Hand-over note: toy quadcopter with a spinning light ring

The customer is a toy chain. They want a small indoor quadcopter for children from eight up, with a lit ring that spins round it so that in a dim room it looks like a flying ball of light. They expect 100,000 a year.

What they asked for:
- Packed ready to fly, it goes in their shelf tray, 200 x 200 x 80 mm inside.
- No more than 100 g ready to fly. It will hit people.
- At least 6 minutes of lively flight on one 3.7 V cell. They plan on a mean of 18 W. The battery comes out by hand for USB charging.
- Full lift at least 1.5 times the weight, or children find it dull.
- Light must pass each spot at least 15 times a second, or the eye sees a flickering hoop and no ball.
- It takes off and lands on its own feet with the ring on. On command in flight, the ring also stops and stays flat or upright.
- It will fly into walls and drop 1.5 m onto hard floors. Broken propellers must be changeable without tools.
- A blocked propeller must be shut off within half a second. Electric toy safety is to EN 62115.
- It must fly from the customer's present 2.4 GHz handset.

Cost aim: 11 US dollars ex works with battery, without handset. The buyer was firm on this.

Our side: we are a toy maker with a moulding shop, tool room, printing and assembly lines. Around us are the usual suppliers of die castings, turned and pressed metal, wire goods, extrusions, tube, foam, blow mouldings, circuit assembly, small motors, cells and standard hardware.

---

**A ball of light with a 100 g limit**

The tray limits the ring's size, and the mass limit settles nearly everything else. A ring turning about its own diameter passes each spot twice a turn, so 15 passes a second means 450 rpm. I aim for 500.

The rival is a fixed cage of three lit hoops with no drive. A hoop with its LED strip comes to about 14 g. Two more add 28 g, and leaving out the ring's drive and shaft saves about 11 g. On a toy of 88 g that gives 105 g, over the limit. One spinning hoop wins.

The ring is 170 mm across and turns about a level shaft 39 mm above the feet. Everything else has to stay inside the ball it sweeps. Four rotors stand on a 65.5 mm square, with 56 mm propellers. Their tips pass about 2.7 mm inside the ring's inner wall and 2.3 mm from its nearest peg bosses. A 60 mm propeller would leave about half a millimetre at those bosses, too little for a flexible ring. One hoop doesn't keep the blades off fingers and faces. Each propeller needs a guard round its tips, and a larger ring or smaller propellers to make room, so mass, lift and drive torque must be worked out again.

**Lift, current and the cell**

The pieces add up to about 87 g, so I size for 88. Each rotor then hovers at 22 g. An 8.5 x 20 mm coreless brushed motor with the propeller directly on its shaft should give that at 1.4 A, 28 g at its rated 1.8 A and 37 g at 2.4 A. Full lift is 4 x 37 = 148 g, or 1.7 times 87 g. Full throttle is above the motor's rating, so it is for bursts.

Brushless motors would last longer, but each needs a three-phase driver where a brushed one needs a single transistor. The 11 dollar aim decides for brushed.

Six minutes at 18 W takes 1.8 Wh. A 550 mAh pack holds 0.55 x 3.7 = 2.04 Wh, enough for 6.8 minutes. At 25C it gives 13.75 A; the toy draws at most 11.4 A.

**Turning the ring**

A small brushed can motor runs at 9,600 rpm, so the ring needs 19.2 to 1. In one stage at module 0.5, an 8-tooth pinion would need a 154-tooth wheel, 77 mm across, and the body is 58 mm. Two stages, 8 to 32 and 10 to 48, keep the largest gear at 24.7 mm. The motor's 0.35 mN m becomes 0.35 x 19.2 x 0.8 = 5.4 mN m at the ring; I rate it at 5, and 18 stalled.

The spinning ring is also a gyroscope. Its inertia about the shaft is ½ x 0.014 x 0.083² = 4.8e-5 kg m². Turning the toy at half a turn a second then asks for 4.8e-5 x 52 x 3.1 = 8 mN m, or 0.12 N between opposite rotor pairs. Above hover each pair has 2 x (37 - 22) = 30 g, or 0.29 N, to spare.

**Current across a turning shaft**

The LEDs need 0.3 A. A cell in the ring would add mass and a second thing to charge. I let the shaft carry the current: two aluminium sleeves, one plus and one minus, each touched by a bronze brush. They carry the bending too. A 5.5 mm tube with a 0.4 mm wall has a section modulus of 7.6 mm³; at 276 MPa yield that is 2.1 N m. With 30 mm from bush to ring hub, each end takes about 70 N before it bends. Nickel plating keeps the contact good.

Inside each sleeve is a glass-filled nylon core, which insulates it and drives the ring through a 3.2 mm bar. The bar is thin on purpose, so that it winds up when someone forces a parked ring. The bare sleeves are switched on the plus side through a 0.5 A resettable fuse, so they are dead when the lights are off.

**Stopping flat**

On the ground the ring touches the floor at about 24 degrees, so it must be level before landing. Stopping it by electronics alone would rest on motor control with nothing solid behind it. Instead, the large gear carries two pins 90 degrees apart. Going forward they lift a sprung pawl; in reverse one of them lands on its end. The load goes straight down through the pawl into an anvil on the frame, so the axle doesn't carry it. An endless potentiometer on the shaft tells the processor which pin comes next.

There is no slip clutch, to save parts. I estimate that the stop takes 7 N at the rim before the gear cover gives. A 1.5 m drop brings 0.087 x 9.81 x 1.5 = 1.3 J, which 7 N takes over 180 mm to absorb. So the shaft needs a clutch that slips below 7 N and clicks back level, at some cost and mass.

**Pieces and how they are made**

At 100,000 a year moulds pay, and they let one piece do many jobs. The frame is a single polypropylene moulding: tub, battery bay, arms, motor cups, hollow legs, gearbox cheeks and board posts. General walls are 0.7 mm. Two slides draw the battery pocket and the nose. Polypropylene is light and bends before it breaks. The canopy, the inner ring with its four motor caps and the light ring's halves are the same material. Their latch loops have windows open along the draw, so they need no slides.

The light ring is a hollow section 4.2 mm deep and 11.4 mm wide, split at mid-width, with honeycomb webs to the hubs. Six loops, six tight pegs and four screws close it.

The propellers are nylon. Only the last 2.2 mm of the bore grips the 1 mm shaft, by 0.02 mm, so they should pull off by hand. Acetal gears run against a nylon one, and the sleeves turn in acetal bushes. Brushes and strip clips are stamped from phosphor bronze. The sleeves are sawn from tube.

**Leads that mustn't be swapped**

Each rotor's leads run down an open channel in its arm to a plug at its own corner of the board. A lights plug in a rotor's socket would put the bare sleeves on the unfused pack. So the lights, ring motor, angle sensor and head lamp each get a different plug: 5, 4 and 3 poles at 1.25 mm, and 2 poles at 0.8 mm. Each rotor has a 2-pole plug at 1.25 mm, all four alike.

**Assembly and service**

Lamp, battery plug and brushes go into the frame first, then pawl and compound gear. The shaft is built on the bench and lowered in whole, followed by the ring motor and the gear cover. Rotor motors, board, button, canopy and inner ring follow from above, and the pack slides in from the rear. The lower ring half comes up under the shaft, the strip's clips snap on, and the upper half closes it. Propellers go on last. A thumb lifts the pack's catch.

**Check against the brief**

The model below still lacks the blade guards and the clutch; both hold up its release, as does the cut-off's program until it is written and tested. The figures here are without them, and must be worked out again once they are in.

- Tray: met as drawn. 172.2 mm over the ring's latches and 67.5 mm high with the ring level, against 200 x 200 x 80 mm.
- Mass: open until the guards and the clutch are added in. About 87 g summed without them; to be weighed.
- Flight time: 6.8 minutes at 18 W by calculation. The margin is thin, so to be tested.
- Lift: 1.7 times the weight by calculation, with 3.7 V at the motors. What pack, leads and switches lose at 4 x 2.4 = 9.6 A must still be worked out, then tested.
- Light: 500 rpm, the motor's rated speed, gives 16.7 passes a second; to be tested, as the drive has little torque to spare.
- Landing, and parking flat or upright: the two pins give both positions, but they block only reverse turning. Forward, just the drag of the drive holds the ring, so whether it stays parked is to be tested. It must be parked level before touchdown.
- Hitting people: not met, as the blades are unguarded. The guards have to be worked out together with the sizes of the ring and the propellers.
- Blocked propeller: set to cut off after 0.3 s; to be tested. The current limit of 2.5 A is just 0.1 A above full throttle, so a cut-off that went by it might stop all four rotors in flight. Mine judges the current against the voltage the motor gets: 2.4 / 3.7 = 0.65 A per volt at full throttle, 6 / 3.7 = 1.6 when blocked, and I set it at 1. On a 10 milliohm shunt 0.1 A is only 1 mV, about one step of a 12-bit converter at 3 V, so a quad amplifier raises the four signals 20 times, at some cost. Like the board's other chips, it isn't drawn.
- Walls and the 1.5 m drop: not met without the clutch, as the ring's stop gives at 7 N; with it, all to be tested.
- Propeller change: about 35 N by estimate; to be tested. The pack's catch holds by 0.7 mm and its tongue has room to lift that far; the pull on the plug's blades is to be tested.
- EN 62115 and the handset link: to be tested. The customer must first give us the handset's radio protocol. The crystal's capacitors need confirming on the first boards.
- Cost: open, as it is not costed. Parts, moulding and assembly, with guards and clutch, must be priced against the 11 dollars before release. Brushed motors, the one-piece frame, slide-free latches and current through the shaft serve it.

The compound gear's gate lies on a thrust face, and with the largest gate mark the ring may need 4.9 of its 5 mN m. That is too close: the gate must move to the wheel's recessed web. Weak spots I accept: the potentiometer's track should last about 33 hours of spinning. Four mouldings have shut-offs that the toolmaker must watch.

design.py (build123d, millimetres) builds the pieces and their assembly, and ends with product, the parts list, where each made piece names the folder of its shop programs. Its other words: bodies: what moves as one, the first standing still; joins: how the copies of a body hold; joints: a tree, each at 0 in the pose drawn; holds_by: the pair that keeps a setting, or hand, or load; stops: copies that meet at the end of a range; couples: gears, screws, belts and cables; followers: pushed along until they touch; springs: their two ends; cables: drawn only; order: each copy with the way it comes from, and how far; show: about six seconds of the product at work; yearly: how many are made in a year; spec: the ratings, loads, sizes and flows of such a product; turn: leaves its place by turning; drives: what moves each axis; balances: it walks, flies, swims or balances. Part 1 of 3:

FILE: design.py
"""Toy quadcopter with a light ring that a fifth motor spins about a level shaft."""
import functools
import math

from build123d import *


# ---- Layout: feet on z = 0, ring shaft along y, nose toward +x
SHAFT_Z = 39
MOTOR_XY = 32.75
POD_R = MOTOR_XY * math.sqrt(2)
RING_TILT = 23
DRAFT, PIN_DRAFT = 0.55, 0.7
WALL, LEAD_IN = 0.7, 0.4
ROTORS = [(1, -1, 20), (1, 1, 0), (-1, 1, 82), (-1, -1, 82)]  # x side, y side, angle of a blade

# ---- Tapping screws 1.4 x 4
SCREW_D, SCREW_L, SCREW_HEAD_D, SCREW_HEAD_H = 1.4, 4, 2.7, 1.15
PILOT_D, CLEAR_D, BOSS_D = 1.1, 1.6, 3

# ---- Latches: a U loop on one piece, a barb on the other
LOOP_W, LOOP_WINDOW, LOOP_T, LOOP_BAR, LOOP_CORNER, LOOP_GAP, LOOP_LEAN = 6, 3.1, 0.9, 1.5, 1.2, 0.1, 1
BARB_W, BARB_CATCH, BARB_LAND, BARB_PLAY = 2.8, 0.5, 0.4, 0.15
LOOP_RISE = 3.6
CANOPY_DROP, CAP_DROP, RING_DROP = 7, 4.5, 4.4
CANOPY_LATCH_AT = 8.2

# ---- Frame: tub, battery bay, arms, motor cups and legs
TUB_AF, TUB_KNEE_AF, TUB_FLOOR_AF = 58, 57.7, 44
TUB_FLOOR_Z, TUB_KNEE_Z = 20, 27.4
FLOOR_Z = TUB_FLOOR_Z + WALL
BAY_REAR, BAY_FRONT, BAY_W, BAY_Z, BAY_CORNER, BAY_EDGE = -23.5, 25.2, 33.7, 3, 2.5, 3.5  # the battery bay's ends
POCKET_W, POCKET_Z, POCKET_FRONT = 31.8, BAY_Z + WALL, 24.2  # the pack's pocket
FLOOR_VENT_L, FLOOR_VENT_W, FLOOR_VENT_PITCH = 35, 6, 7.4  # slots under the pack
VENT_W, VENT_PITCH, VENT_TOP, VENT_REACH = 4.6, 8.6, 17.2, 5
FLOOR_WINDOWS = [(-5.5, 15, -4, 4), (-13, -9, -4, 4), (-4, 3.5, -12.5, -7.5), (5, 12, -14.3, -7.5), (-3.5, 3.5, 7.5, 12.5), (17, 23, -9.5, 1.5),
                 (-21.5, -15, 3.5, 11), (-21.5, -15, -11, -2.5), (-13, -7, 9, 14), (7, 15, 10.8, 14), (-13, -5.5, -14.3, -10.5)]  # they save weight over the pack
CATCH_X, CATCH_L, CATCH_W = -19.5, 3, 8  # window for the pack's catch
NOSE_Z, NOSE_D, NOSE_X, NOSE_RECESS_D = 30, 10.5, 31, 6.5  # the nose
NOSE_SHOULDER_W, NOSE_SHOULDER_H, NOSE_FOOT_W, NOSE_FOOT_Z = 12.4, 1.7, 9.4, 24.6
LAMP_D, LAMP_X = 3, 27.05  # a 3 mm LED in the nose
POD_D, POD_Z, POD_TOP = 13.6, 30, 49.8
FLUTES, FLUTE_W, FLUTE_MOUTH, FLUTE_ROOT_R, FLUTE_TOP, SLIT_W, SLIT_Z = 10, 2.2, 3.5, 4.95, 44.7, 1.3, 34
LEG_D, FOOT_EDGE = 8, 2.2
ARM_W, ARM_END, GUSSET_FROM, GUSSET_Z, GUSSET_T = 7.4, 43.5, 36, 14, 1.1
ARM_SADDLE = [(29.3, SHAFT_Z), (32.5, 37.2), (36, 39.5)]
ARM_BELLY, ARM_RIB_X = [(29.3, TUB_KNEE_Z), (32, 29.2), (35.5, POD_Z)], 32.5
ARM_SHOULDER = [(36.8, 43.5), (39.1, 46.5), (39.3, POD_TOP)]
ARM_WALL, KNEE_FOOT, KNEE_HEAD = 1, 21.5, 27  # each arm's walls run on into the tub as two knees
LEAD_SLOT_W, LEAD_SLOT_Z, NOTCH_Z = 2.6, 31, 37.8  # the leads' way from a cup into the tub
LEDGE_R, LEDGE_W = 3.3, 1.2  # the can stands on a ledge behind each rib of its cup; the nine bear 180 N
COLLAR_D, COLLAR_END, COLLAR_EDGE = 9.5, 31.4, 0.6
POSTS, POST_D, POST_CORE_Z = [(-11.5, 19.5), (11.5, 19.5), (-6.5, -19.5)], 3.6, 47  # board posts
RIB_ROOT = 1.1

# ---- Rotor motors: coreless 8520 with a 1 mm shaft
CAN_D, CAN_L, CAN_Z, MOTOR_SHAFT_D, CAN_SHAFT_L = 8.5, 20, 37.2, 1, 6.5
PRESS, SHAFT_PRESS, CRUSH = 0.04, 0.02, 0.08  # interference: as a rule, on a 1 mm shaft (from a ground core pin), and where ribs or soft walls give

# ---- Canopy and button
CANOPY_WALL, CANOPY_SHOULDER, CANOPY_H, CANOPY_TOP_AF, FACET_EDGE = 0.8, 11, 20, 44, 0.6
BUTTON_D, BUTTON_PLAY, BUTTON_PROUD = 7.2, 0.4, 0.25
BUTTON_FLANGE_D, BUTTON_FLOAT = 9.4, 0.4  # it floats, so the canopy never holds the key down
BUTTON_SOCKET_D, BUTTON_SOCKET_L, BUTTON_SOCKET_PLAY = 4.3, 1.3, 0.25  # it sits over the key's plunger while the canopy goes on

# ---- Guard: the inner ring with the four motor caps
GUARD_D, GUARD_H, GUARD_T, GUARD_DRAFT = 106.7, 4.4, 0.9, 0.75
CAP_D, CAP_TOP_D, CAP_H, CAP_RIM, CAP_HOLE_D = 13.8, 12, 8.2, 0.6, 3.1
WINDOW_W, WINDOW_SILL, WINDOW_TOP = 1.4, 5, 7  # the cap narrows across its windows

# ---- Propellers
PROP_Z, HUB_D, HUB_H, HUB_DOME = 59, 5.5, 8.5, 1.9
HUB_BORE_L = CAN_Z + CAN_L + CAN_SHAFT_L - PROP_Z  # the hub stops on the shaft's end
HUB_GRIP_L, HUB_FUNNEL_D = 2.2, 3.8  # only the bore's far end grips, so a thumb changes a propeller
BLADES, BLADE_Z, BLADE_T, CAMBER = 3, 3.4, 0.68, 0.04
BLADE_NOSE_D, BLADE_TAIL_T = 0.62, 0.5  # a round leading edge; the trailing edge keeps a land
BLADE_ROWS = [(1.5, 4, 25), (5, 4.8, 22), (9, 7, 17.5), (13, 9, 14.5), (17, 9.8, 12.5), (20.5, 9.4, 11.5),
              (23.5, 8.1, 10.5), (25.8, 6.2, 9.5), (27.3, 3.9, 9), (28, 1.6, 9)]  # radius, chord, pitch angle

# ---- Light ring
RING_R, RING_IN_R, RING_H = 85, 80.8, 5.7
CROWN_OUT_R, CROWN_IN_R, CROWN_EDGE = 83.9, 81.4, 0.9
WEB_H, CELL_AF, CELL_FIRST, CELL_SLANT = 1.7, 9.8, (10, 71.8), 7
HUB_Y, HUB_PLATE_W, BARREL_R, BARREL_NOSE_R, BARREL_NOSE_L, BARREL_IN_R = 61, 18, 4.35, 4.8, 5, 3.6
HUB_SLOTS, HUB_SLOT_X, HUB_SLOT_L, HUB_SLOT_W, HUB_BEAD_H = (68.5, 72, 75.5), 2.2, 2.6, 1.1, 0.7
CUP_AT, CUP_D, CUP_BORE, CUP_FLARE, CUP_FLOOR, STUD_D, STUD_H = (6.6, 62.3), 7.4, 4.8, 6.5, 1, 4.4, 3
PEG_R, PEG_ANGLES, PEG_BOSS_H, PEG_D, PEG_L = 79.5, (35, -35, -60), 4.4, 2, 3  # about z, from the shaft
PEG_BOSS_D, PEG_SOCKET_D = 4, 3.6
STRIP_R, STRIP_T, STRIP_W, STRIP_GAP, LEDS = 82.2, 0.3, 5, 2, 30

# ---- Ring shaft: two cores under two live sleeves
SLEEVE_D, SLEEVE_WALL, SLEEVE_Y, SLEEVE_L = 5.5, 0.4, 13.5, 56.5
SPIGOT_D, SPIGOT_FLAT = 4, 1.5  # fits the D hole of a 12 mm rotary position sensor
CORE_COLLAR_D, CORE_COLLAR_T = 8.4, 1  # the sleeve stops on it, and it bears on the frame's saddle
CORE_PLUG_L, CORE_PLAY, CORE_LAND_L, CORE_PRESS = 6, 0.1, 2, 0.02  # the plug slides into the sleeve; only a short land at the collar grips
CORE_BAR_D = 3.2  # a torsion bar, which winds up when the parked ring is forced backward
TONGUE_T, TONGUE_Y, TONGUE_END = 2.8, 71.6, 79.5  # the head, whose two flats drive the ring
SADDLE_W, SADDLE_TOP, SADDLE_PLAY, SPINE_Y, SPINE_Z = 5.4, 36.7, 0.6, 20.5, 26.5  # a saddle behind each collar takes the end thrust; its draft gives 0.15 of play
CLIP_Y, CLIP_W, CLIP_WRAP, CLIP_TAG_L, CLIP_LIP_L, CLIP_LEAD_X = 65.5, 3, 205, 1.8, 0.3, 3.1  # the strip's leads end in clips that snap onto the sleeves
BUSH_Y, BUSH_L, BUSH_D, BUSH_FLANGE_D, BUSH_FLANGE_T, RUN_PLAY = 27.2, 3.9, 7.3, 9.2, 0.85, 0.2

# ---- Ring drive, 19.2 to 1, with its parking pawl and its brushes
MODULE, SHIFT, BACKLASH = 0.5, 0.3, 0.1
Z_OUT, Z_SMALL, Z_WHEEL, Z_PINION = 48, 10, 32, 8
IDLER_WAY, MOTOR_WAY = 24, -116  # about +y, from +x
GEAR_FACE, GEAR_WEB, GEAR_RIM_R, GEAR_SPOKE_W, GEAR_WINDOW_R, GEAR_WINDOW_D = (2.6, 4.7), 0.9, 10.3, 5, 6.8, 6
JOURNAL_D, JOURNAL_PLAY, GEAR_HUB_END, GEAR_HUB_WEB = 6, 0.15, 8, 0.9  # the output gear's hub runs in both cheeks; the cores stop on the web in its bore
WHEEL_FACE, PINION_FACE = (-4.7, -2.5), (-4.8, -2.1)
CHEEK_Y, CHEEK_X, THRUST_Y, BEARING_CAP_T = 5.15, (-13.8, 15.1), 5.05, 1.8
STOP_PIN_R, STOP_PIN_D, STOP_PIN_L, STOP_PIN_CORE_D = 7.5, 4, 3, 2
AXLE_D, AXLE_L, AXLE_BORE = 1.5, 14, 1.6
AXLE_SINK, JOURNAL_SINK = 2.4, 1.5  # the slots are deeper than the pawl's spring and the brushes lift what lies in them
DRIVE_D, DRIVE_FLATS, DRIVE_L, DRIVE_Y, DRIVE_BOSS_D, DRIVE_TAIL_D = 10, 8, 15, -6.3, 4, 3  # the can of an M20 motor
TAIL_WALL_Y, TAIL_WALL_W, KEEL_L = -22, 5.4, 3
PAWL_AT, PAWL_FACE, PAWL_HUB_D, PAWL_LIFT = (-12, 30), (-0.7, 2.1), 3.6, 25
PAWL_END = -9  # the tail reaches past the spring to its stop
PAWL_OUTLINE = [(5.3, 7), (3.3, 7), (-1.2, 1), (PAWL_END, 0.7), (PAWL_END, -0.9), (0, -0.9), (3.5, -2.6), (5.4, -2.6),
                (5.4, -1.4), (3.8, 1)]  # nose, tail and heel
PAWL_TAIL, PAWL_SEAT, PAWL_HEEL, PAWL_PEG_W, PAWL_PEG_L, ANVIL_T = -5, -0.9, (4.5, -2.6), 1.8, 1.7, 1.6
SPRING_D, SPRING_WIRE, SPRING_COILS, SPRING_FREE = 3, 0.2, 9, 11
SPRING_POST_H = 2  # a low post leaves the spring free to bend as the tail swings
COVER_SCREWS, COVER_EAR_D, COVER_SKIRT_H, COVER_ARM_W, COVER_LEG_X = [(8, 7.9), (-6.5, -7.9), (16.4, -12)], 4.6, 1.2, 4, 17.3
BRUSH_AT, BRUSH_T, BRUSH_W, BRUSH_PAD, FENCE_X, FENCE_H = (10.5, 24.3), 0.15, 2.6, 4.4, 1.4, 1
BRUSH_BEND_X, BRUSH_BEND_R, BRUSH_ANGLE, BRUSH_L, BRUSH_TAG_X, BRUSH_TAG_H, BRUSH_TAG_W = 2.8, 0.5, 15, 10, 2.5, 2.4, 1.8

# ---- Boards, plugs and battery
BOARD_T, BOARD_Z, BOARD_W, BOARD_L, BOARD_CORNER, BOARD_HOLE_D = 0.8, 52.3, 30, 45, 2.5, 1.6
BOARD_TAB_X, BOARD_TAB_W, BOARD_STOP_GAP = 23.8, 7, 0.4
BOARD_NOTCH = (-9.5, -18)  # the bare corner is cut away to save weight
BAROMETER_AT, FOAM_W, FOAM_T, FOAM_CORNER = (-5.4, 6), 5, 3, 1
FOAM_BARE_W = 3  # the foam sticks by two stripes; the lane between them has no adhesive, so the barometer's port breathes
SENSOR_Y, SENSOR_X, SENSOR_FOOT, SENSOR_TOP, SENSOR_HOLE_D, FORK_X = 11.7, (-10.5, 8), -9, 6.9, 5.8, 5
SENSOR_T, SENSOR_PADS, SENSOR_LEGS = 0.6, [(-9, 5.4), (-9, 3.6), (-9, 1.8)], (13, 5)
SOCKET_X, SOCKET_PITCH = 10.55, 1.25
SOCKETS = {"rotor 1": (1, -12.5), "rotor 2": (1, 12.5), "rotor 3": (-1, 12.5), "rotor 4": (-1, -12.5)}
SENSOR_SOCKET, RING_SOCKET, LIGHTS_SOCKET, LAMP_SOCKET = (-1, 4.5), (1, -5.95), (-1, -3.5), (1, 0.8)
RING_POLES, LIGHTS_POLES = 4, 5  # each kind of circuit has a plug of its own; these two use only their outer poles, which no narrower plug spans
LAMP_SOCKET_X, LAMP_PITCH, LAMP_SOCKET_W, LAMP_SOCKET_H = 12.8, 0.8, 3.8, 1.75  # JST SUR, 2 poles
LAMP_SOCKET_BACK, LAMP_SOCKET_MOUTH, LAMP_NOSE_SIZE, LAMP_PLUG_BACK, LAMP_PLUG_SIZE = -1.4, 1.3, (1.9, 2.2, 1.1), 2.4, (3, 1.4)
KEY_W, KEY_H, KEY_BODY_H, KEY_STEM_D, KEY_TRAVEL = 4.5, 3.8, 2, 2, 0.2
BLADE_PLUG_AT, BLADE_PLUG_SIZE, BLADE_PLUG_H, BLADE_FLANGE_T, BLADE_PITCH = (20.1, 6), (6.2, 5), 2.6, 0.8, 2
POWER_LEAD_X, POWER_LEAD_PITCH, POWER_SLACK, AERIAL_AT = 21.7, 3, 2.5, (-6.5, 20.5)
POWER_SOCKET_SIZE, POWER_SOCKET_H, POWER_NOSE_L, POWER_PLUG_H = (4, 7), 5, 3.5, 3.5
PACK_PLAY, PACK_REAR, PACK_CATCH, PACK_TAB_W, PACK_TAB_Z = 0.15, -28, 0.7, 20, 25
PACK_TONGUE_L, PACK_TONGUE_T, PACK_TONGUE_LIFT = 20, 1.6, 2.2  # the square catch stands on a tongue, which a thumb lifts


def tan(degrees):
    return math.tan(math.radians(degrees))


def swung(origin, distance, degrees):
    """The point (x, z) at a distance from another, at an angle about +y."""
    return origin[0] + distance * math.cos(math.radians(degrees)), origin[1] - distance * math.sin(math.radians(degrees))


def meshed(angle, teeth, way, other_teeth):
    """The angle at which a gear that lies along way meshes with one that stands at angle."""
    return way + 180 + 180 / other_teeth + (way - angle) * teeth / other_teeth


IDLER_AT = swung((0, SHAFT_Z), MODULE * (Z_OUT + Z_SMALL) / 2, IDLER_WAY)
DRIVE_AT = swung(IDLER_AT, MODULE * (Z_WHEEL + Z_PINION) / 2, MOTOR_WAY)
IDLER_ANGLE = meshed(-RING_TILT, Z_OUT, IDLER_WAY, Z_SMALL)
PINION_ANGLE = meshed(IDLER_ANGLE, Z_WHEEL, MOTOR_WAY, Z_PINION)
SLEEVE_BORE, SLEEVE_END = SLEEVE_D - 2 * SLEEVE_WALL, SLEEVE_Y + SLEEVE_L
DECK_Z = DRIVE_AT[1] + DRIVE_FLATS / 2
BOARD_TOP = BOARD_Z + BOARD_T
PLUG_TOP = TUB_FLOOR_Z + BLADE_PLUG_H + BLADE_FLANGE_T
PAWL_Y = sum(PAWL_FACE) / 2
SPRING_X, SPRING_L = PAWL_AT[0] + PAWL_TAIL, PAWL_AT[1] + PAWL_SEAT - FLOOR_Z
BRUSH_Z = (SHAFT_Z - BRUSH_T - BRUSH_BEND_R - (BRUSH_AT[0] - BRUSH_BEND_X) * tan(BRUSH_ANGLE)
           - (SLEEVE_D / 2 - BRUSH_BEND_R) / math.cos(math.radians(BRUSH_ANGLE)))
STOP_PINS = [(STOP_PIN_R, 0), (0, STOP_PIN_R)]  # the first parks the ring level, the second upright
BRUSH_SPOTS = [BRUSH_AT, (-BRUSH_AT[0], -BRUSH_AT[1])]
ON_FLOOR = (Align.CENTER, Align.CENTER, Align.MIN)
HANGING = (Align.CENTER, Align.CENTER, Align.MAX)


# ======== Sketches and features that several pieces share
def octagon(flats, z):
    with BuildSketch(Plane.XY.offset(z)) as outline:
        RegularPolygon(flats / 2, 8, major_radius=False, rotation=22.5)
    return outline.sketch


def polygon(plane, points):
    with BuildSketch(plane) as outline:
        with BuildLine():
            Polyline(*points, close=True)
        make_face()
    return outline.sketch


def oblong(x0, x1, y0, y1, z):
    return polygon(Plane.XY.offset(z), [(x0, y0), (x1, y0), (x1, y1), (x0, y1)])


def disc(plane, d, at=(0, 0)):
    with BuildSketch(plane) as outline:
        with Locations(at):
            Circle(d / 2)
    return outline.sketch


def across(y):
    """The plane at y, with x and z as its coordinates."""
    return Plane.XZ.offset(-y)


def rib(x0, x1, y0, y1, root, tip, mode=Mode.ADD):
    """A drafted block with these sizes at its root, which narrows toward its tip."""
    less = abs(tip - root) * tan(DRAFT)
    loft([oblong(x0, x1, y0, y1, root), oblong(x0 + less, x1 - less, y0 + less, y1 - less, tip)], ruled=True, mode=mode)


def post(at, d, root, tip, mode=Mode.ADD, draft=DRAFT):
    """A drafted round post or core pin, d across at its tip."""
    wide = d / 2 + abs(tip - root) * tan(draft)
    with Locations((*at, min(root, tip))):
        Cone(*((wide, d / 2) if tip > root else (d / 2, wide)), abs(tip - root), align=ON_FLOOR, mode=mode)


def pilot(at, top):
    """The cored hole for a tapping screw, with its lead-in."""
    with Locations((*at, top)):
        CounterSinkHole(PILOT_D / 2, SCREW_D / 2, SCREW_L + 0.5, 60)


def seat(at, d, y0, y1, mode=Mode.SUBTRACT):
    """A round seat along y."""
    extrude(disc(across(y1), d, at), amount=y1 - y0, mode=mode)


def open_seat(at, d, sink, y0, y1):
    """A round seat along y at the bottom of a slot with a lead-in; sink is the depth of its middle."""
    (x, z), r = at, d / 2
    mouth = [(r + sink * tan(DRAFT), sink - 1.5 * LEAD_IN), (r + LEAD_IN, sink)]
    with BuildSketch(across(y1)) as outline:
        with BuildLine():
            ThreePointArc((x - r, z), (x, z - r), (x + r, z))
            Polyline((x + r, z), *[(x + u, z + v) for u, v in mouth], *[(x - u, z + v) for u, v in mouth[::-1]], (x - r, z))
        make_face()
    extrude(outline.sketch, amount=y1 - y0, dir=(0, -1, 0), mode=Mode.SUBTRACT)


def channel(at, length, width, floor, top):
    """A slot along x with a lead-in."""
    (x, y), half = at, width / 2
    side = [(half, floor), (half + (top - floor) * tan(DRAFT), top - 1.5 * LEAD_IN), (half + LEAD_IN, top)]
    extrude(polygon(Plane.YZ.offset(x), [(y + u, z) for u, z in side] + [(y - u, z) for u, z in side[::-1]]), amount=length / 2, both=True, mode=Mode.SUBTRACT)


@functools.cache
def collars(keep):
    """The upper or lower half of both shaft collars, with the shaft on z = 0."""
    with BuildPart() as part:
        seat((0, 0), COLLAR_D, -COLLAR_END, COLLAR_END, Mode.ADD)
        fillet(part.edges().filter_by(GeomType.CIRCLE), COLLAR_EDGE)
        split(bisect_by=Plane.XY, keep=keep)
    return part.part


def arch(plane, width, bottom, top):
    """A slot with a round top, which widens downward."""
    half, spring = width / 2, top - width / 2
    foot = half + (spring - bottom) * tan(DRAFT)
    with BuildSketch(plane) as outline:
        with BuildLine():
            Polyline((-half, spring), (-foot, bottom), (foot, bottom), (half, spring))
            ThreePointArc((half, spring), (0, top), (-half, spring))
        make_face()
    return outline.sketch


@functools.cache
def loop(drop, root):
    """A latch loop on a wall at x = 0, hanging from its rim at z = 0. Its window is open upward, so it moulds without a slide."""
    lean, outer = tan(LOOP_LEAN), LOOP_GAP + LOOP_T
    side, window, less = LOOP_W / 2, LOOP_WINDOW / 2, (drop + LOOP_RISE) * tan(DRAFT)
    with BuildPart() as part:
        with BuildSketch(Plane.YZ) as face:
            Polygon((-side, -drop), (side, -drop), (side - less, LOOP_RISE), (window + less, LOOP_RISE), (window, LOOP_BAR - drop),
                    (-window, LOOP_BAR - drop), (-window - less, LOOP_RISE), (less - side, LOOP_RISE), align=None)
            fillet(face.vertices().group_by(Axis.Y)[0], LOOP_CORNER)
        extrude(amount=3, both=True)
        extrude(polygon(Plane.XZ, [(-root, 0), (LOOP_GAP, 0), (LOOP_GAP + lean * (drop + 1), -drop - 1), (outer + lean * (drop + 1), -drop - 1),
                                   (outer - lean * (LOOP_RISE - 1.4), LOOP_RISE - 1.4), (LOOP_GAP, LOOP_RISE - 0.1), (-root, LOOP_RISE - 0.1)]),
                amount=LOOP_W, both=True, mode=Mode.INTERSECT)
    return part.part


def barb_depth(drop):
    return drop - LOOP_BAR - BARB_PLAY


@functools.cache
def barb(drop, root):
    """The ramped barb under such a loop."""
    depth = barb_depth(drop)
    tip = LOOP_GAP + depth * tan(LOOP_LEAN) + BARB_CATCH
    with BuildPart() as part:
        extrude(polygon(Plane.XZ, [(-root, 0), (-root, -depth), (tip, -depth), (tip, BARB_LAND - depth), (0.03, 0)]), amount=BARB_W / 2, both=True)
    return part.part


def canopy_latches(z):
    return [Rot(0, 0, 90 * k) * Pos(TUB_AF / 2, CANOPY_LATCH_AT, z) for k in range(4)]


def cap_latches(d, z):
    """On both sides of a cup or cap that stands on the x axis."""
    return [Pos(POD_R, 0, z) * Rot(0, 0, way) * Pos(d / 2, 0, 0) for way in (90, -90)]


def ring_latches():
    """Four outside the ring, two inside it."""
    return ([Rot(0, 0, 90 * k) * Pos(RING_R, 0, 0) for k in range(4)]
            + [Rot(0, 0, 180 * k) * Pos(RING_IN_R - 0.06, 0, 0) * Rot(0, 0, 180) for k in range(2)])


def teeth(count, shift, z):
    """A 20 degree involute gear, with a tooth on +x."""
    pitch_r, pressure = MODULE * count / 2, math.radians(20)
    base, tip, root = pitch_r * math.cos(pressure), pitch_r + MODULE * (1 + shift), pitch_r - MODULE * (1.25 - shift)
    tip -= 0.1 * MODULE * (shift > 0)
    involute = lambda a: math.tan(a) - a
    half = lambda r: ((MODULE * (math.pi / 2 + 2 * shift * math.tan(pressure)) - BACKLASH / 2) / (2 * pitch_r)
                      + involute(pressure) - involute(math.acos(min(base / r, 1))))
    at = lambda r, a: (r * math.cos(a), r * math.sin(a))
    start = base if base > root + 0.1 else root
    radii = [start + (tip - start) * k / 4 for k in range(5)]
    with BuildSketch(Plane.XY.offset(z)) as outline:
        with BuildLine():
            for k in range(count):
                mid, step = 2 * math.pi * k / count, 2 * math.pi / count
                for side in (-1, 1):
                    Spline(*[at(r, mid + side * half(r)) for r in radii])
                    if start > root:
                        Line(at(root, mid + side * half(start)), at(start, mid + side * half(start)))
                Line(at(tip, mid - half(tip)), at(tip, mid + half(tip)))
                ThreePointArc(at(root, mid + half(start)), at(root, mid + step / 2), at(root, mid + step - half(start)))
        make_face()
    return outline.sketch


def d_shape(plane, more):
    """The section of the cores' spigot, larger by more; its flat faces the plane's +y."""
    with BuildSketch(plane) as outline:
        Circle((SPIGOT_D + more) / 2)
        with Locations((0, SPIGOT_FLAT + more / 2)):
            Rectangle(SPIGOT_D, SPIGOT_D, align=(Align.CENTER, Align.MIN), mode=Mode.SUBTRACT)
    return outline.sketch


# ======== Frame
def bay_plan(inset, z):
    less = inset + (TUB_KNEE_Z - z) * tan(DRAFT)
    rear, front, wide = BAY_REAR + less, BAY_FRONT - less, BAY_W / 2 - less
    corner, side = BAY_CORNER - 0.6 * inset, wide - (BAY_FRONT - BAY_CORNER - BAY_REAR) * tan(DRAFT)
    return polygon(Plane.XY.offset(z), [(rear, -wide), (front - corner, -side), (front, corner - side), (front, side - corner), (front - corner, side), (rear, wide)])


@functools.cache
def tub(inset):
    """The tub with the head of the battery bay: its outside, or the room that lies inset from it."""
    with BuildPart() as part:
        loft([octagon(TUB_FLOOR_AF - inset * 0.87, TUB_FLOOR_Z + inset), octagon(TUB_KNEE_AF - 2 * inset, TUB_KNEE_Z + inset * 0.39),
              octagon(TUB_AF - 2 * inset, SHAFT_Z)], ruled=True)
        loft([bay_plan(inset, TUB_FLOOR_Z + inset), bay_plan(inset, TUB_KNEE_Z + 1)], ruled=True)
    return part.part


def pocket_section(x, inset):
    less = inset + (x - BAY_REAR) * tan(DRAFT)
    with BuildSketch(Plane.YZ.offset(x)) as outline:
        with Locations((0, (POCKET_Z + TUB_FLOOR_Z) / 2)):
            Rectangle(POCKET_W - 2 * less, TUB_FLOOR_Z - POCKET_Z - 2 * less)
        fillet(outline.vertices().group_by(Axis.Y)[0], BAY_EDGE - WALL)
    return outline.sketch


@functools.cache
def pocket(inset=0.0):
    """The room of the battery pack, drafted for a slide that leaves toward -x."""
    with BuildPart() as part:
        loft([pocket_section(BAY_REAR - 0.2, inset), pocket_section(POCKET_FRONT - inset, inset)], ruled=True)
        with BuildPart(mode=Mode.INTERSECT) as nose:
            side = POCKET_W / 2 - inset + 0.1
            extrude(oblong(BAY_REAR - 1, POCKET_FRONT - inset, -side, side, BAY_Z), amount=TUB_KNEE_Z)
            chamfer(nose.edges().filter_by(Axis.Z).group_by(Axis.X)[-1], BAY_CORNER + 0.1)
            with BuildPart(mode=Mode.SUBTRACT):
                extrude(polygon(Plane.XZ, [(POCKET_FRONT - inset - 2, POCKET_Z + inset + 0.3), (POCKET_FRONT + 1, POCKET_Z + inset + 0.3),
                                           (POCKET_FRONT + 1, POCKET_Z + 2 * inset + 3.3)]), amount=BAY_W, both=True)
    return part.part


def vent_planes():
    """Where the slots of the battery bay begin; each runs outward along its plane's normal."""
    sides = [Plane((VENT_PITCH * k, way * (BAY_W / 2 - VENT_REACH), 0), x_dir=(-way, 0, 0), z_dir=(0, way, 0)) for k in range(-2, 3) for way in (1, -1)]
    return sides + [Plane((BAY_FRONT - VENT_REACH + 1, VENT_PITCH * k, 0), x_dir=(0, 1, 0), z_dir=(1, 0, 0)) for k in (-1, 0, 1)]


def arm_side(lift=0.0):
    """An arm seen from the side; lifted by a wall, its lower edge is the floor of the lead channel."""
    belly, inner = [(x - lift / 2, z + lift) for x, z in ARM_BELLY], TUB_AF / 2 - 0.6
    with BuildSketch(Plane.XZ) as outline:
        with BuildLine():
            ThreePointArc(*belly)
            Polyline(belly[0], (inner, belly[0][1]), (inner, POD_TOP + 1), (ARM_END, POD_TOP + 1), (ARM_END, belly[-1][1]), belly[-1])
        make_face()
        if not lift:
            with BuildLine():
                ThreePointArc(*ARM_SADDLE)
                Polyline(ARM_SADDLE[-1], *ARM_SHOULDER, (ARM_END, POD_TOP), (ARM_END, POD_TOP + 1), (inner, POD_TOP + 1), (inner, SHAFT_Z), ARM_SADDLE[0])
            make_face(mode=Mode.SUBTRACT)
    return outline.sketch


def flute_ways():
    """The root of each flute of a motor cup, with x pointing outward; the arm takes the place of two."""
    return [Pos(POD_R, 0, POD_Z) * Rot(0, 0, 180 + 360 / FLUTES * (k + 0.5)) * Pos(FLUTE_ROOT_R, 0, 0) * Rot(0, DRAFT, 0) for k in range(1, FLUTES - 1)]


def slit(wider=0.0):
    """A groove in the motor's seat that breaks through into a flute, so that the cup springs."""
    low, high, half = SLIT_Z - POD_Z - wider, FLUTE_TOP - POD_Z + 1.5, SLIT_W / 2 + wider
    more = (high - low) * tan(PIN_DRAFT)
    with BuildPart() as part:
        extrude(polygon(Plane.YZ.offset(0.02), [(more - half, low), (half - more, low), (half, high), (-half, high)]), amount=1.6, dir=(-1, 0, 0))
    return part.part


@functools.cache
def arm():
    """An arm along +x with its lead channel, fluted motor cup and hollow leg."""
    pod, leg_foot = (POD_R, 0), LEG_D - 2 * POD_Z * tan(DRAFT)
    with BuildPart() as part:
        post(pod, POD_D - 2 * (POD_TOP - POD_Z) * tan(DRAFT), POD_TOP, POD_Z)
        for way in flute_ways():
            root = Plane(way * Plane.YZ.location)
            loft([arch(root, FLUTE_W, -1, FLUTE_TOP - POD_Z), arch(root.offset(2.1), FLUTE_MOUTH, -1, FLUTE_TOP - POD_Z)], ruled=True, mode=Mode.SUBTRACT)
        post(pod, leg_foot, POD_Z, 0)
        fillet(part.edges().group_by(Axis.Z)[0], FOOT_EDGE)
        with BuildPart():
            extrude(arm_side(), amount=ARM_W, both=True)
            rib(0, POD_R, -ARM_W / 2, ARM_W / 2, POD_TOP + 1, TUB_FLOOR_Z, Mode.INTERSECT)
        with BuildPart():
            extrude(polygon(Plane.XZ, [(GUSSET_FROM, POD_Z), (POD_R - 3.3, GUSSET_Z), (POD_R - 3.3, POD_Z)]), amount=2, both=True)
            rib(0, POD_R, -GUSSET_T / 2, GUSSET_T / 2, POD_Z + 1, GUSSET_Z - 1, Mode.INTERSECT)
        with Locations(*cap_latches(POD_D, POD_TOP)):
            add(barb(CAP_DROP, 0.6))
        post(pod, POD_D - 2 * WALL - 0.12, POD_TOP, FLUTE_TOP + WALL, Mode.SUBTRACT, PIN_DRAFT)
        post(pod, CAN_D - CRUSH - 2 * (CAN_Z - LEAD_SLOT_Z) * tan(DRAFT), POD_TOP, LEAD_SLOT_Z, Mode.SUBTRACT)
        with Locations((*pod, FLUTE_TOP + WALL)):
            Cone(CAN_D / 2 - 0.2, CAN_D / 2 + 0.35, 0.55, align=HANGING, mode=Mode.SUBTRACT)
        with Locations(*flute_ways()[1:-1]):
            add(slit(), mode=Mode.SUBTRACT)
        with BuildPart(mode=Mode.PRIVATE) as ledge:
            rib(LEDGE_R, CAN_D / 2 + 0.3, -LEDGE_W / 2, LEDGE_W / 2, LEAD_SLOT_Z, CAN_Z)
        with Locations(pod):
            with PolarLocations(0, FLUTES - 1, 360 / FLUTES - 180, 360 - 360 / FLUTES):
                add(ledge.part)
        post(pod, leg_foot - 2 * WALL - 0.1, LEAD_SLOT_Z, FOOT_EDGE - 0.6, Mode.SUBTRACT, PIN_DRAFT)
        with BuildPart(mode=Mode.SUBTRACT):  # the lead channel, with a slotted rib across it that keeps the leads in
            rib(ARM_SADDLE[0][0], POD_R - FLUTE_ROOT_R, ARM_WALL - ARM_W / 2, ARM_W / 2 - ARM_WALL, POD_TOP + 1, TUB_KNEE_Z + WALL)
            extrude(arm_side(WALL), amount=ARM_W, both=True, mode=Mode.INTERSECT)
            rib(ARM_RIB_X - 0.45, ARM_RIB_X + 0.45, -ARM_W, ARM_W, TUB_KNEE_Z, ARM_SADDLE[1][1] - 0.3, Mode.SUBTRACT)
        rib(ARM_SADDLE[0][0] + 1, POD_R, -LEAD_SLOT_W / 2, LEAD_SLOT_W / 2, POD_TOP + 1, LEAD_SLOT_Z, Mode.SUBTRACT)
    return part.part


def cheek_span(side, thickness):
    return sorted((side * CHEEK_Y, side * (CHEEK_Y + thickness)))


def cheek_line(side):
    """Where frame and gear cover meet on a cheek of the gearbox: at the mouths of the slots, and through the middle of the motor's boss."""
    left, right = CHEEK_X
    pawl, shaft, idler = PAWL_AT[1] + AXLE_SINK, SHAFT_Z + JOURNAL_SINK, IDLER_AT[1] + AXLE_SINK
    start = [(left - 1, pawl), (PAWL_AT[0] + 3, pawl), (-4.8, shaft), (4.8, shaft)]
    motor = [(5.6, DRIVE_AT[1]), (DRIVE_AT[0] + 2.7, DRIVE_AT[1])] if side < 0 else []
    return start + motor + [(IDLER_AT[0] - (1.5 if side < 0 else 3), idler), (right + 1, idler)]


def spine(side):
    """The wall from a thrust saddle to the side of the tub; it ends in a hook behind the bush's flange."""
    saddle, hook, wall = SLEEVE_Y + RIB_ROOT / 2, BUSH_Y - 0.08, TUB_AF / 2
    groove, top = SHAFT_Z - BUSH_FLANGE_D / 2 - 0.1, SHAFT_Z - BUSH_D / 2
    outline = [(saddle, TUB_FLOOR_Z), (wall, TUB_FLOOR_Z), (wall, groove), (hook, groove), (hook, top - LEAD_IN), (hook - LEAD_IN, top), (hook - 1, top),
               (hook - 1.2, SPINE_Z), (SPINE_Y, SPINE_Z), (saddle, SADDLE_TOP)]
    return polygon(Plane.YZ, [(side * y, z) for y, z in outline])


@functools.cache
def furniture():
    """What stands inside the tub: knees, gearbox cheeks, motor cradle, forks, thrust saddles, posts and bosses."""
    low = TUB_FLOOR_Z
    with BuildPart(mode=Mode.PRIVATE) as knees:
        rib(0, POD_R, ARM_W / 2 - ARM_WALL, ARM_W / 2, low, SHAFT_Z)
        extrude(polygon(Plane.XZ, [(KNEE_FOOT, low), (TUB_AF / 2, low), (TUB_AF / 2, SHAFT_Z - 0.5), (KNEE_HEAD, SHAFT_Z - 0.5)]), amount=ARM_W, both=True,
                mode=Mode.INTERSECT)
        mirror(about=Plane.XZ)
    with BuildPart() as part:
        with PolarLocations(0, 4, 45):
            add(knees.part)
        for side, (x, y) in zip((1, -1), COVER_SCREWS):
            with BuildPart():
                rib(*CHEEK_X, *cheek_span(side, RIB_ROOT), low, DECK_Z)
                rib(x - BOSS_D / 2 - 0.2, x + BOSS_D / 2 + 0.2, *sorted((side * (CHEEK_Y + 0.5), y)), low, DECK_Z)
                line = cheek_line(side)
                extrude(polygon(Plane.XZ, [(line[0][0], low), *line, (line[-1][0], low)]), amount=10, both=True, mode=Mode.INTERSECT)
            for x, z in (PAWL_AT, IDLER_AT):  # end stops of the axles
                rib(x - 0.6, x + 0.6, *sorted((side * (CHEEK_Y + 0.5), side * (AXLE_L / 2 + 1.2))), low, z + AXLE_SINK - 1)
        for at in (PAWL_AT, IDLER_AT):
            open_seat(at, AXLE_D + 0.02, AXLE_SINK, -AXLE_L / 2 - RUN_PLAY, AXLE_L / 2 + RUN_PLAY)
        open_seat((0, SHAFT_Z), JOURNAL_D + JOURNAL_PLAY, JOURNAL_SINK, -GEAR_HUB_END, GEAR_HUB_END)
        seat(DRIVE_AT, DRIVE_BOSS_D + 0.04, DRIVE_Y - 1, DRIVE_Y + 2)
        # ring motor: a keel under its flat, and a wall for its tail bearing
        rib(DRIVE_AT[0] - RIB_ROOT / 2, DRIVE_AT[0] + RIB_ROOT / 2, TAIL_WALL_Y, TAIL_WALL_Y + KEEL_L, low, DRIVE_AT[1] - DRIVE_FLATS / 2)
        rib(DRIVE_AT[0] - TAIL_WALL_W / 2, DRIVE_AT[0] + TAIL_WALL_W / 2, TAIL_WALL_Y - 0.62, TAIL_WALL_Y + 0.62, low, DRIVE_AT[1])
        seat(DRIVE_AT, DRIVE_TAIL_D + 0.04, TAIL_WALL_Y - 1, TAIL_WALL_Y + 1)
        # pawl: the anvil under its heel, which spans the cheeks, the rib under its tail, which ends its swing, and the post of its spring
        heel_x, heel_z = PAWL_AT[0] + PAWL_HEEL[0], PAWL_AT[1] + PAWL_HEEL[1]
        rib(heel_x - ANVIL_T / 2, heel_x + ANVIL_T / 2, -CHEEK_Y - 0.5, CHEEK_Y + 0.5, low, heel_z)
        stop_x, _, stop_z = (Pos(PAWL_AT[0], 0, PAWL_AT[1]) * Rot(0, -PAWL_LIFT, 0) * Pos(PAWL_END, 0, PAWL_SEAT)).position
        rib(stop_x - RIB_ROOT / 2, stop_x + RIB_ROOT / 2, *PAWL_FACE, low, stop_z)
        post((SPRING_X, PAWL_Y), SPRING_D - 2 * SPRING_WIRE - 0.4, low, FLOOR_Z + SPRING_POST_H)
        # forks that keep the sensor board from turning, and let it float with the shaft
        foot = SHAFT_Z + SENSOR_FOOT
        for x in (-FORK_X, FORK_X):
            rib(x - RIB_ROOT / 2, x + RIB_ROOT / 2, SENSOR_Y - SENSOR_T - 1.3, SENSOR_Y + 1.3, low, foot + 2.2)
            channel((x, SENSOR_Y - SENSOR_T / 2), 2, SENSOR_T + 0.35, foot - RUN_PLAY, foot + 2.2)
        # thrust saddles
        for side in (1, -1):
            with BuildPart():
                extrude(spine(side), amount=1, both=True)
                rib(-RIB_ROOT / 2, RIB_ROOT / 2, -TUB_AF, TUB_AF, low, SHAFT_Z, Mode.INTERSECT)
                rib(-SADDLE_W / 2, SADDLE_W / 2, *sorted((side * SLEEVE_Y, side * (SLEEVE_Y + RIB_ROOT))), low, SADDLE_TOP)
                seat((0, SHAFT_Z), SLEEVE_D + SADDLE_PLAY, -BUSH_Y, BUSH_Y)
        # brush bosses: two fences behind the pad and one before it keep a brush square
        for x, y in BRUSH_SPOTS:
            side = math.copysign(1, y)
            with BuildPart():
                for u in (x - FENCE_X, x + FENCE_X):
                    rib(u - 0.5, u + 0.5, *sorted((y, side * TUB_AF / 2)), low, BRUSH_Z + FENCE_H)
                rib(x - RIB_ROOT / 2, x + RIB_ROOT / 2, *sorted((y, y - side * (BRUSH_PAD / 2 + 1.4))), low, BRUSH_Z + FENCE_H)
                channel((x, y), BRUSH_PAD, BRUSH_PAD + 0.1, BRUSH_Z, BRUSH_Z + FENCE_H)
                post((x, y), BOSS_D, low, BRUSH_Z, draft=PIN_DRAFT)
                pilot((x, y), BRUSH_Z)
        for at in COVER_SCREWS:
            post(at, BOSS_D, low, DECK_Z)
            pilot(at, DECK_Z)
        for at in POSTS:
            post(at, POST_D, low, BOARD_Z, draft=PIN_DRAFT)
            pilot(at, BOARD_Z)
        (x, y), (length, width) = BLADE_PLUG_AT, BLADE_PLUG_SIZE
        rib(x - length / 2 - 0.9, BAY_FRONT, y - width / 2 - 0.9, y + width / 2 + 0.9, low, low + BLADE_PLUG_H)
        with BuildPart(mode=Mode.INTERSECT):
            add(tub(WALL / 2))
            extrude(octagon(TUB_AF - WALL, SHAFT_Z), amount=CANOPY_H)
    return part.part


@functools.cache
def make_frame():
    with BuildPart() as part:
        with BuildPart() as bay:
            extrude(bay_plan(0, TUB_FLOOR_Z), amount=TUB_FLOOR_Z, dir=(0, 0, -1), taper=DRAFT)
            split(bisect_by=Plane((BAY_REAR, 0, BAY_Z), z_dir=(-tan(DRAFT), 0, 1)))
            fillet(bay.faces().sort_by(Axis.Z)[0].edges().sort_by(SortBy.LENGTH)[-2:], BAY_EDGE)
            extrude(polygon(Plane.XZ, [(BAY_FRONT - 3.3, BAY_Z), (BAY_FRONT, BAY_Z), (BAY_FRONT, BAY_Z + 3.3)]), amount=BAY_W, both=True, mode=Mode.SUBTRACT)
        add(tub(0))
        extrude(disc(Plane.YZ.offset(BAY_FRONT + 0.3), NOSE_D, (0, NOSE_Z)), amount=NOSE_X - BAY_FRONT - 0.3, taper=3)
        extrude(oblong(TUB_AF / 2 - 0.5, TUB_AF / 2 + 0.4, -NOSE_SHOULDER_W / 2, NOSE_SHOULDER_W / 2, NOSE_Z), amount=NOSE_SHOULDER_H, dir=(0, 0, 1))
        extrude(polygon(Plane.YZ.offset(BAY_FRONT + 0.3), [(-NOSE_FOOT_W / 2, NOSE_FOOT_Z), (NOSE_FOOT_W / 2, NOSE_FOOT_Z), (NOSE_D / 2 + 0.3, TUB_KNEE_Z),
                                                           (-NOSE_D / 2 - 0.3, TUB_KNEE_Z)]), amount=2.8, dir=(1, 0, 0), taper=1)
        with Locations((0, 0, SHAFT_Z)):
            add(collars(Keep.BOTTOM))
        with PolarLocations(0, 4, 45):
            add(arm())
        with Locations(*canopy_latches(SHAFT_Z)):
            add(barb(CANOPY_DROP, 0.5))
        add(tub(WALL), mode=Mode.SUBTRACT)
        add(furniture())
        for side in (1, -1):
            seat((0, SHAFT_Z), BUSH_D + 0.04, *sorted((side * (TUB_AF / 2 - 1.5), side * (COLLAR_END + 1))))
        with BuildPart(mode=Mode.PRIVATE) as notch:
            rib(TUB_AF / 2 - 2, TUB_AF / 2 + 2, -LEAD_SLOT_W / 2, LEAD_SLOT_W / 2, SHAFT_Z + 1, NOTCH_Z)
        with PolarLocations(0, 4, 45):
            add(notch.part, mode=Mode.SUBTRACT)
        # battery bay: pocket, slots, and windows for the catch and the plug
        add(pocket(), mode=Mode.SUBTRACT)
        with BuildPart(mode=Mode.SUBTRACT):
            for plane in vent_planes():
                extrude(arch(plane, VENT_W, BAY_Z - 1, VENT_TOP), amount=VENT_REACH + 1)
            with BuildSketch(Plane.XY.offset(BAY_Z - 1)):
                with Locations((2, 0)):
                    with GridLocations(1, FLOOR_VENT_PITCH, 1, 3):
                        SlotOverall(FLOOR_VENT_L, FLOOR_VENT_W)
            extrude(amount=3)
        with BuildSketch(Plane.XY.offset(TUB_FLOOR_Z - 1)) as windows:
            for sides in FLOOR_WINDOWS:
                add(oblong(*sides, 0))
            fillet(windows.vertices(), 0.7)
        extrude(amount=1 + WALL, mode=Mode.SUBTRACT)
        with Locations((CATCH_X, 0, BAY_Z)):
            Box(CATCH_L, CATCH_W, 3, mode=Mode.SUBTRACT)
        with Locations((*BLADE_PLUG_AT, TUB_FLOOR_Z - 1)):
            Box(BLADE_PLUG_SIZE[0] - PRESS, BLADE_PLUG_SIZE[1] - PRESS, BLADE_PLUG_H + 2, align=ON_FLOOR, mode=Mode.SUBTRACT)
        # head lamp
        extrude(disc(Plane.YZ.offset(NOSE_X - 1), NOSE_RECESS_D, (0, NOSE_Z)), amount=2, mode=Mode.SUBTRACT)
        extrude(disc(Plane.YZ.offset(LAMP_X), LAMP_D - CRUSH, (0, NOSE_Z)), amount=5, mode=Mode.SUBTRACT)
        for at in POSTS:
            post(at, POST_D - 2 * WALL + 0.1, TUB_FLOOR_Z - 1, POST_CORE_Z, Mode.SUBTRACT, PIN_DRAFT)
    return part.part


# ======== Canopy and button
@functools.cache
def dome(inset, roof):
    with BuildPart() as part:
        loft([octagon(TUB_AF - 2 * inset, 0), octagon(TUB_KNEE_AF - 2 * inset, CANOPY_SHOULDER - inset / 3),
              octagon(CANOPY_TOP_AF - roof, CANOPY_H - roof)], ruled=True)
        if not inset:
            fillet([e for e in part.edges() if e.center().Z > 1], FACET_EDGE)
    return part.part


@functools.cache
def make_canopy():
    with BuildPart() as part:
        add(dome(0, 0))
        add(collars(Keep.TOP))
        with Locations(*canopy_latches(0)):
            add(loop(CANOPY_DROP, 0.5))
        add(dome(CANOPY_WALL, WALL), mode=Mode.SUBTRACT)
        seat((0, 0), BUSH_D + 0.04, -COLLAR_END - 1, COLLAR_END + 1)
        # four tongues that find the tub's wall
        with BuildPart(mode=Mode.PRIVATE) as tongue:
            inner = TUB_AF / 2 - WALL - 0.12
            extrude(polygon(across(-CANOPY_LATCH_AT), [(inner - 0.9, -1.5), (inner - 0.4, -1.5), (inner, -0.7), (inner, 0), (inner + 0.4, 0),
                                                      (inner + 0.4, 2.8), (inner - 1, 2.8)]), amount=0.5, both=True)
            extrude(polygon(across(-CANOPY_LATCH_AT), [(inner - 1, 2.8), (inner + 0.4, 2.8), (inner + 0.2, CANOPY_SHOULDER),
                                                      (inner - 1.2, CANOPY_SHOULDER + 1.5)]), amount=0.5, both=True)
        with PolarLocations(0, 4):
            add(tongue.part)
        with BuildPart():  # a finger behind the head lamp's flange
            back, tip, wall = LAMP_X - 0.15, NOSE_Z + 0.4 - SHAFT_Z, TUB_AF / 2 - CANOPY_WALL + 0.25
            extrude(polygon(Plane.XZ, [(back - 1.1, tip), (back - 0.4, tip), (back, tip + 0.7), (back + 0.12, 0), (wall, 0), (wall, CANOPY_SHOULDER - 0.4),
                                       (back - 1.45, CANOPY_SHOULDER + 3.6)]), amount=1, both=True)
            rib(0, TUB_AF, -0.62, 0.62, CANOPY_SHOULDER + 4, tip, Mode.INTERSECT)
        with Locations(Pos(0, 0, CANOPY_H - WALL) * Rot(180, 0, 0)):
            CounterSinkHole((BUTTON_D + BUTTON_PLAY) / 2, (BUTTON_D + BUTTON_PLAY) / 2 + 0.3, 2, 90)
    return part.part


BUTTON_Z = BOARD_TOP + KEY_H
BUTTON_SEAT = SHAFT_Z + CANOPY_H - WALL - BUTTON_FLOAT - BUTTON_Z


def make_button():
    top, r = BUTTON_SEAT + BUTTON_FLOAT + WALL + BUTTON_PROUD, BUTTON_D / 2
    with BuildPart() as part:
        revolve(polygon(Plane.XZ, [(0, 0), (BUTTON_FLANGE_D / 2, 0), (BUTTON_FLANGE_D / 2, BUTTON_SEAT), (r, BUTTON_SEAT), (r, top), (0, top)]), Axis.Z)
        fillet(part.edges().group_by(Axis.Z)[-1].filter_by(GeomType.CIRCLE), LEAD_IN)
        post((0, 0), BUTTON_SOCKET_D, 0, -BUTTON_SOCKET_L)
        bore = (KEY_STEM_D + BUTTON_SOCKET_PLAY) / 2
        with Locations(Pos(0, 0, -BUTTON_SOCKET_L) * Rot(180, 0, 0)):
            CounterSinkHole(bore, bore + 0.3, BUTTON_SOCKET_L, 90)
    return part.part


# ======== Guard: inner ring and motor caps
CAP_DECK = CAN_Z + CAN_L - POD_TOP

@functools.cache
def make_guard():
    r, top_r, less = CAP_D / 2, CAP_TOP_D / 2, GUARD_H * tan(GUARD_DRAFT)
    with BuildPart(mode=Mode.PRIVATE) as cap:
        revolve(polygon(Plane.XZ, [(0, 0), (r, 0), (r - 0.08, WINDOW_SILL), (top_r + 0.02, WINDOW_TOP), (top_r - 0.03, CAP_H + CAP_RIM - 0.25),
                                   (top_r - 0.25, CAP_H + CAP_RIM), (top_r - WALL, CAP_H + CAP_RIM), (top_r - WALL - 0.1, CAP_H), (0, CAP_H)]), Axis.Z)
        with Locations((0, 0, CAP_H)):
            with PolarLocations(top_r, FLUTES, 180 / FLUTES):
                Box(2.4, WINDOW_W, CAP_RIM, align=ON_FLOOR, mode=Mode.SUBTRACT)
    with BuildPart(mode=Mode.PRIVATE) as room:
        revolve(polygon(Plane.XZ, [(0, 0), (top_r + 0.15, 0), (top_r + 0.08, WINDOW_SILL), (top_r - WALL, WINDOW_TOP), (CAN_D / 2 + 0.3, WINDOW_TOP),
                                   (CAN_D / 2 + 0.05, WINDOW_TOP + 0.3), (CAN_D / 2 + 0.05, CAP_DECK), (CAP_HOLE_D / 2, CAP_DECK),
                                   (CAP_HOLE_D / 2, CAP_H + 1), (0, CAP_H + 1)]), Axis.Z)
        with Locations((0, 0, WINDOW_SILL)):
            with PolarLocations(top_r, FLUTES, 180 / FLUTES):
                Box(2.4, WINDOW_W, WINDOW_TOP - WINDOW_SILL, align=ON_FLOOR)
        with BuildPart(mode=Mode.PRIVATE) as jaw:  # ribs that grip the top of the can
            grip = (CAN_D - PRESS) / 2
            extrude(polygon(Plane.XZ, [(grip - 0.02, CAP_DECK), (grip + 0.02, WINDOW_SILL), (r, WINDOW_SILL - 2.6), (r, CAP_DECK)]), amount=1, both=True)
            rib(0, CAP_D, -0.42, 0.42, CAP_DECK, 0, Mode.INTERSECT)
        with PolarLocations(0, FLUTES // 2):
            add(jaw.part, mode=Mode.SUBTRACT)
    with BuildPart() as part:
        revolve(polygon(Plane.XZ, [(GUARD_D / 2 - GUARD_T, 0), (GUARD_D / 2, 0), (GUARD_D / 2 - less, GUARD_H), (GUARD_D / 2 - GUARD_T + less, GUARD_H)]), Axis.Z)
        with BuildPart(mode=Mode.PRIVATE) as bridge:
            rib(POD_R + 3, GUARD_D / 2 - 0.7, -5.2, 5.2, 0, GUARD_H)
        with PolarLocations(0, 4, 45):
            add(bridge.part)
            with Locations(*cap_latches(CAP_D, 0)):
                add(loop(CAP_DROP, 1.2))
        with PolarLocations(POD_R, 4, 45):
            add(cap.part)
            add(room.part, mode=Mode.SUBTRACT)
    return part.part


# ======== Propellers
def blade_point(row, hand, along, above):
    """A point of a blade's section: along runs from -1 at the trailing to 1 at the leading edge."""
    r, chord, pitch = row
    return Vector(r, hand * along * chord / 2 * math.cos(math.radians(pitch)),
                  BLADE_Z + along * chord / 2 * math.sin(math.radians(pitch)) + CAMBER * chord * (1 - along ** 2) + above / math.cos(math.radians(pitch)))


def blade_section(row, hand):
    """A cambered aerofoil with a round nose, which thins toward its tail."""
    stations = (-1, BLADE_TAIL_T), (0, BLADE_T), (1 - BLADE_NOSE_D / row[1], BLADE_NOSE_D)
    upper, lower = ([blade_point(row, hand, along, side * t / 2) for along, t in stations] for side in (1, -1))
    return Face(Wire([Edge.make_three_point_arc(*upper), Edge.make_three_point_arc(upper[2], blade_point(row, hand, 1, 0), lower[2]),
                      Edge.make_three_point_arc(*lower[::-1]), Edge.make_line(lower[0], upper[0])]))


@functools.cache
def make_propeller_ccw():
    with BuildPart(mode=Mode.PRIVATE) as blade:
        loft([blade_section(row, 1) for row in BLADE_ROWS])
    with BuildPart() as part:
        r = HUB_D / 2
        revolve(polygon(Plane.XZ, [(0, 0), (r - 0.05, 0), (r, BLADE_Z), (r - 0.07, HUB_H), (0, HUB_H)]), Axis.Z)
        fillet(part.edges().group_by(Axis.Z)[-1].filter_by(GeomType.CIRCLE), HUB_DOME)
        with PolarLocations(0, BLADES, 30):
            add(blade.part)
        bore, funnel, grip = (MOTOR_SHAFT_D - SHAFT_PRESS) / 2, HUB_FUNNEL_D / 2, HUB_BORE_L - HUB_GRIP_L
        revolve(polygon(Plane.XZ, [(0, 0), (funnel, 0), (funnel - 0.1, grip - 1.3), (bore, grip), (bore, HUB_BORE_L), (0, HUB_BORE_L)]), Axis.Z, mode=Mode.SUBTRACT)
    return part.part


@functools.cache
def make_propeller_cw():
    with BuildPart() as part:
        add(make_propeller_ccw())
        mirror(about=Plane.YZ, mode=Mode.REPLACE)
    return part.part


# ======== Light ring
def ring_section(inset):
    """Half of the ring's hollow section: its outside, or the channel that lies inset from it."""
    lean_out, lean_in, h = (RING_R - CROWN_OUT_R) / RING_H, (CROWN_IN_R - RING_IN_R) / RING_H, RING_H - inset
    with BuildSketch(Plane.XZ) as outline:
        Polygon((RING_IN_R + inset, 0), (RING_R - inset, 0), (RING_R - inset - lean_out * h, h), (RING_IN_R + inset + lean_in * h, h), align=None)
        fillet(outline.vertices().group_by(Axis.Y)[-1], max(CROWN_EDGE - inset, 0.3))
    return outline.sketch


@functools.cache
def honeycomb():
    """One quarter of the webs between the hubs and the ring."""
    row = Pos(*CELL_FIRST) * Rot(0, 0, CELL_SLANT)
    cells = [row * Pos(CELL_AF * (k + line / 2), line * CELL_AF * math.sqrt(3) / 2) for line in (0, 1) for k in range(4 - line)]
    with BuildSketch() as holes:
        with Locations(*cells):
            RegularPolygon((CELL_AF - WALL) / 2, 6, major_radius=False, rotation=30)
        Circle(RING_IN_R + 0.3, mode=Mode.INTERSECT)
    with BuildSketch() as web:
        with Locations(*cells):
            RegularPolygon((CELL_AF + WALL) / 2, 6, major_radius=False, rotation=30)
        Circle(RING_IN_R + 0.6, mode=Mode.INTERSECT)
        add([hole for hole in holes.faces() if hole.area > 5], mode=Mode.SUBTRACT)
        Rectangle(HUB_PLATE_W - WALL, 2 * RING_R, mode=Mode.SUBTRACT)
        mirror(about=Plane.YZ)
    return web.sketch


def hub_plan(inset):
    with BuildSketch() as outline:
        with Locations((0, CUP_AT[1] + inset)):
            Rectangle(HUB_PLATE_W - 2 * inset, RING_R - CUP_AT[1], align=(Align.CENTER, Align.MIN))
        Circle(RING_IN_R + 0.6 - 2.2 * inset, mode=Mode.INTERSECT)
    return outline.sketch


@functools.cache
def hub():
    """What a ring half carries at the +y end of the shaft: web, plate, barrel and screw bosses."""
    with BuildPart() as part:
        seat((0, 0), 2 * BARREL_R, HUB_Y + 1, CROWN_IN_R + 0.5, Mode.ADD)
        with BuildPart() as nose:
            seat((0, 0), 2 * BARREL_NOSE_R, HUB_Y, HUB_Y + BARREL_NOSE_L, Mode.ADD)
            fillet(nose.edges().filter_by(GeomType.CIRCLE).sort_by(Axis.Y)[0], 0.8)
        split(bisect_by=Plane.XY)
        extrude(honeycomb(), amount=WEB_H, dir=(0, 0, 1))
        extrude(hub_plan(0), amount=WEB_H)
        with BuildSketch(Plane.XY.offset(WEB_H)):  # a bead along each edge of the plate
            add(hub_plan(0))
            Rectangle(HUB_PLATE_W - 2 * WALL, 2 * RING_R, mode=Mode.SUBTRACT)
        extrude(amount=HUB_BEAD_H)
        post(CUP_AT, CUP_D, 0, RING_H)
        post((-CUP_AT[0], CUP_AT[1]), STUD_D, 0, STUD_H)
    return part.part


@functools.cache
def peg_boss(d):
    with BuildPart() as part:
        with BuildSketch():
            with Locations((0, PEG_R)):
                Circle(d / 2)
                Rectangle(d, CROWN_IN_R + 0.3 - PEG_R, align=(Align.CENTER, Align.MIN))
        extrude(amount=PEG_BOSS_H, taper=DRAFT)
    return part.part


@functools.cache
def hub_room():
    """The hollow under a hub, less the wall that seats and stops the sleeve's end, and the jaws that hold the core's head."""
    wall = HUB_SLOTS[0] + HUB_SLOT_W / 2, HUB_SLOTS[1] - HUB_SLOT_W / 2
    with BuildPart() as part:
        seat((0, 0), 2 * BARREL_IN_R, HUB_Y + 1, RING_IN_R + WALL + 0.9, Mode.ADD)
        seat((0, 0), 2 * BARREL_R, *wall)
        for side in (1, -1):
            extrude(oblong(*sorted((side * (TONGUE_T + 0.04) / 2, side * BARREL_R)), wall[1], TONGUE_END, 0), amount=BARREL_R, dir=(0, 0, 1), mode=Mode.SUBTRACT)
            extrude(oblong(*sorted((side * (CLIP_LEAD_X - 0.5), side * (CLIP_LEAD_X + 0.4))), CLIP_Y, RING_IN_R, 0), amount=0.35, dir=(0, 0, 1))  # for the strip's lead
        seat((0, 0), SLEEVE_D + 0.02, HUB_Y - 1, SLEEVE_END + 0.1, Mode.ADD)
        seat((0, 0), CORE_BAR_D + 0.1, SLEEVE_END, wall[1], Mode.ADD)
        split(bisect_by=Plane.XY)
        with BuildSketch():
            add(hub_plan(WALL))
            Rectangle(2 * BARREL_R + 0.4, 2 * RING_R, mode=Mode.SUBTRACT)
            Rectangle(2 * RING_R, 2 * (CUP_AT[1] + CUP_D / 2 + 0.4), mode=Mode.SUBTRACT)
        extrude(amount=WEB_H - WALL)
    return part.part


def peg_ways(hand):
    """The bottom half is turned over, so its bosses lie to the other hand."""
    return [Rot(0, 0, hand * angle + end) for angle in PEG_ANGLES for end in (0, 180)]


def peg_spots(hand):
    return [tuple((way * Pos(0, PEG_R)).position)[:2] for way in peg_ways(hand)]
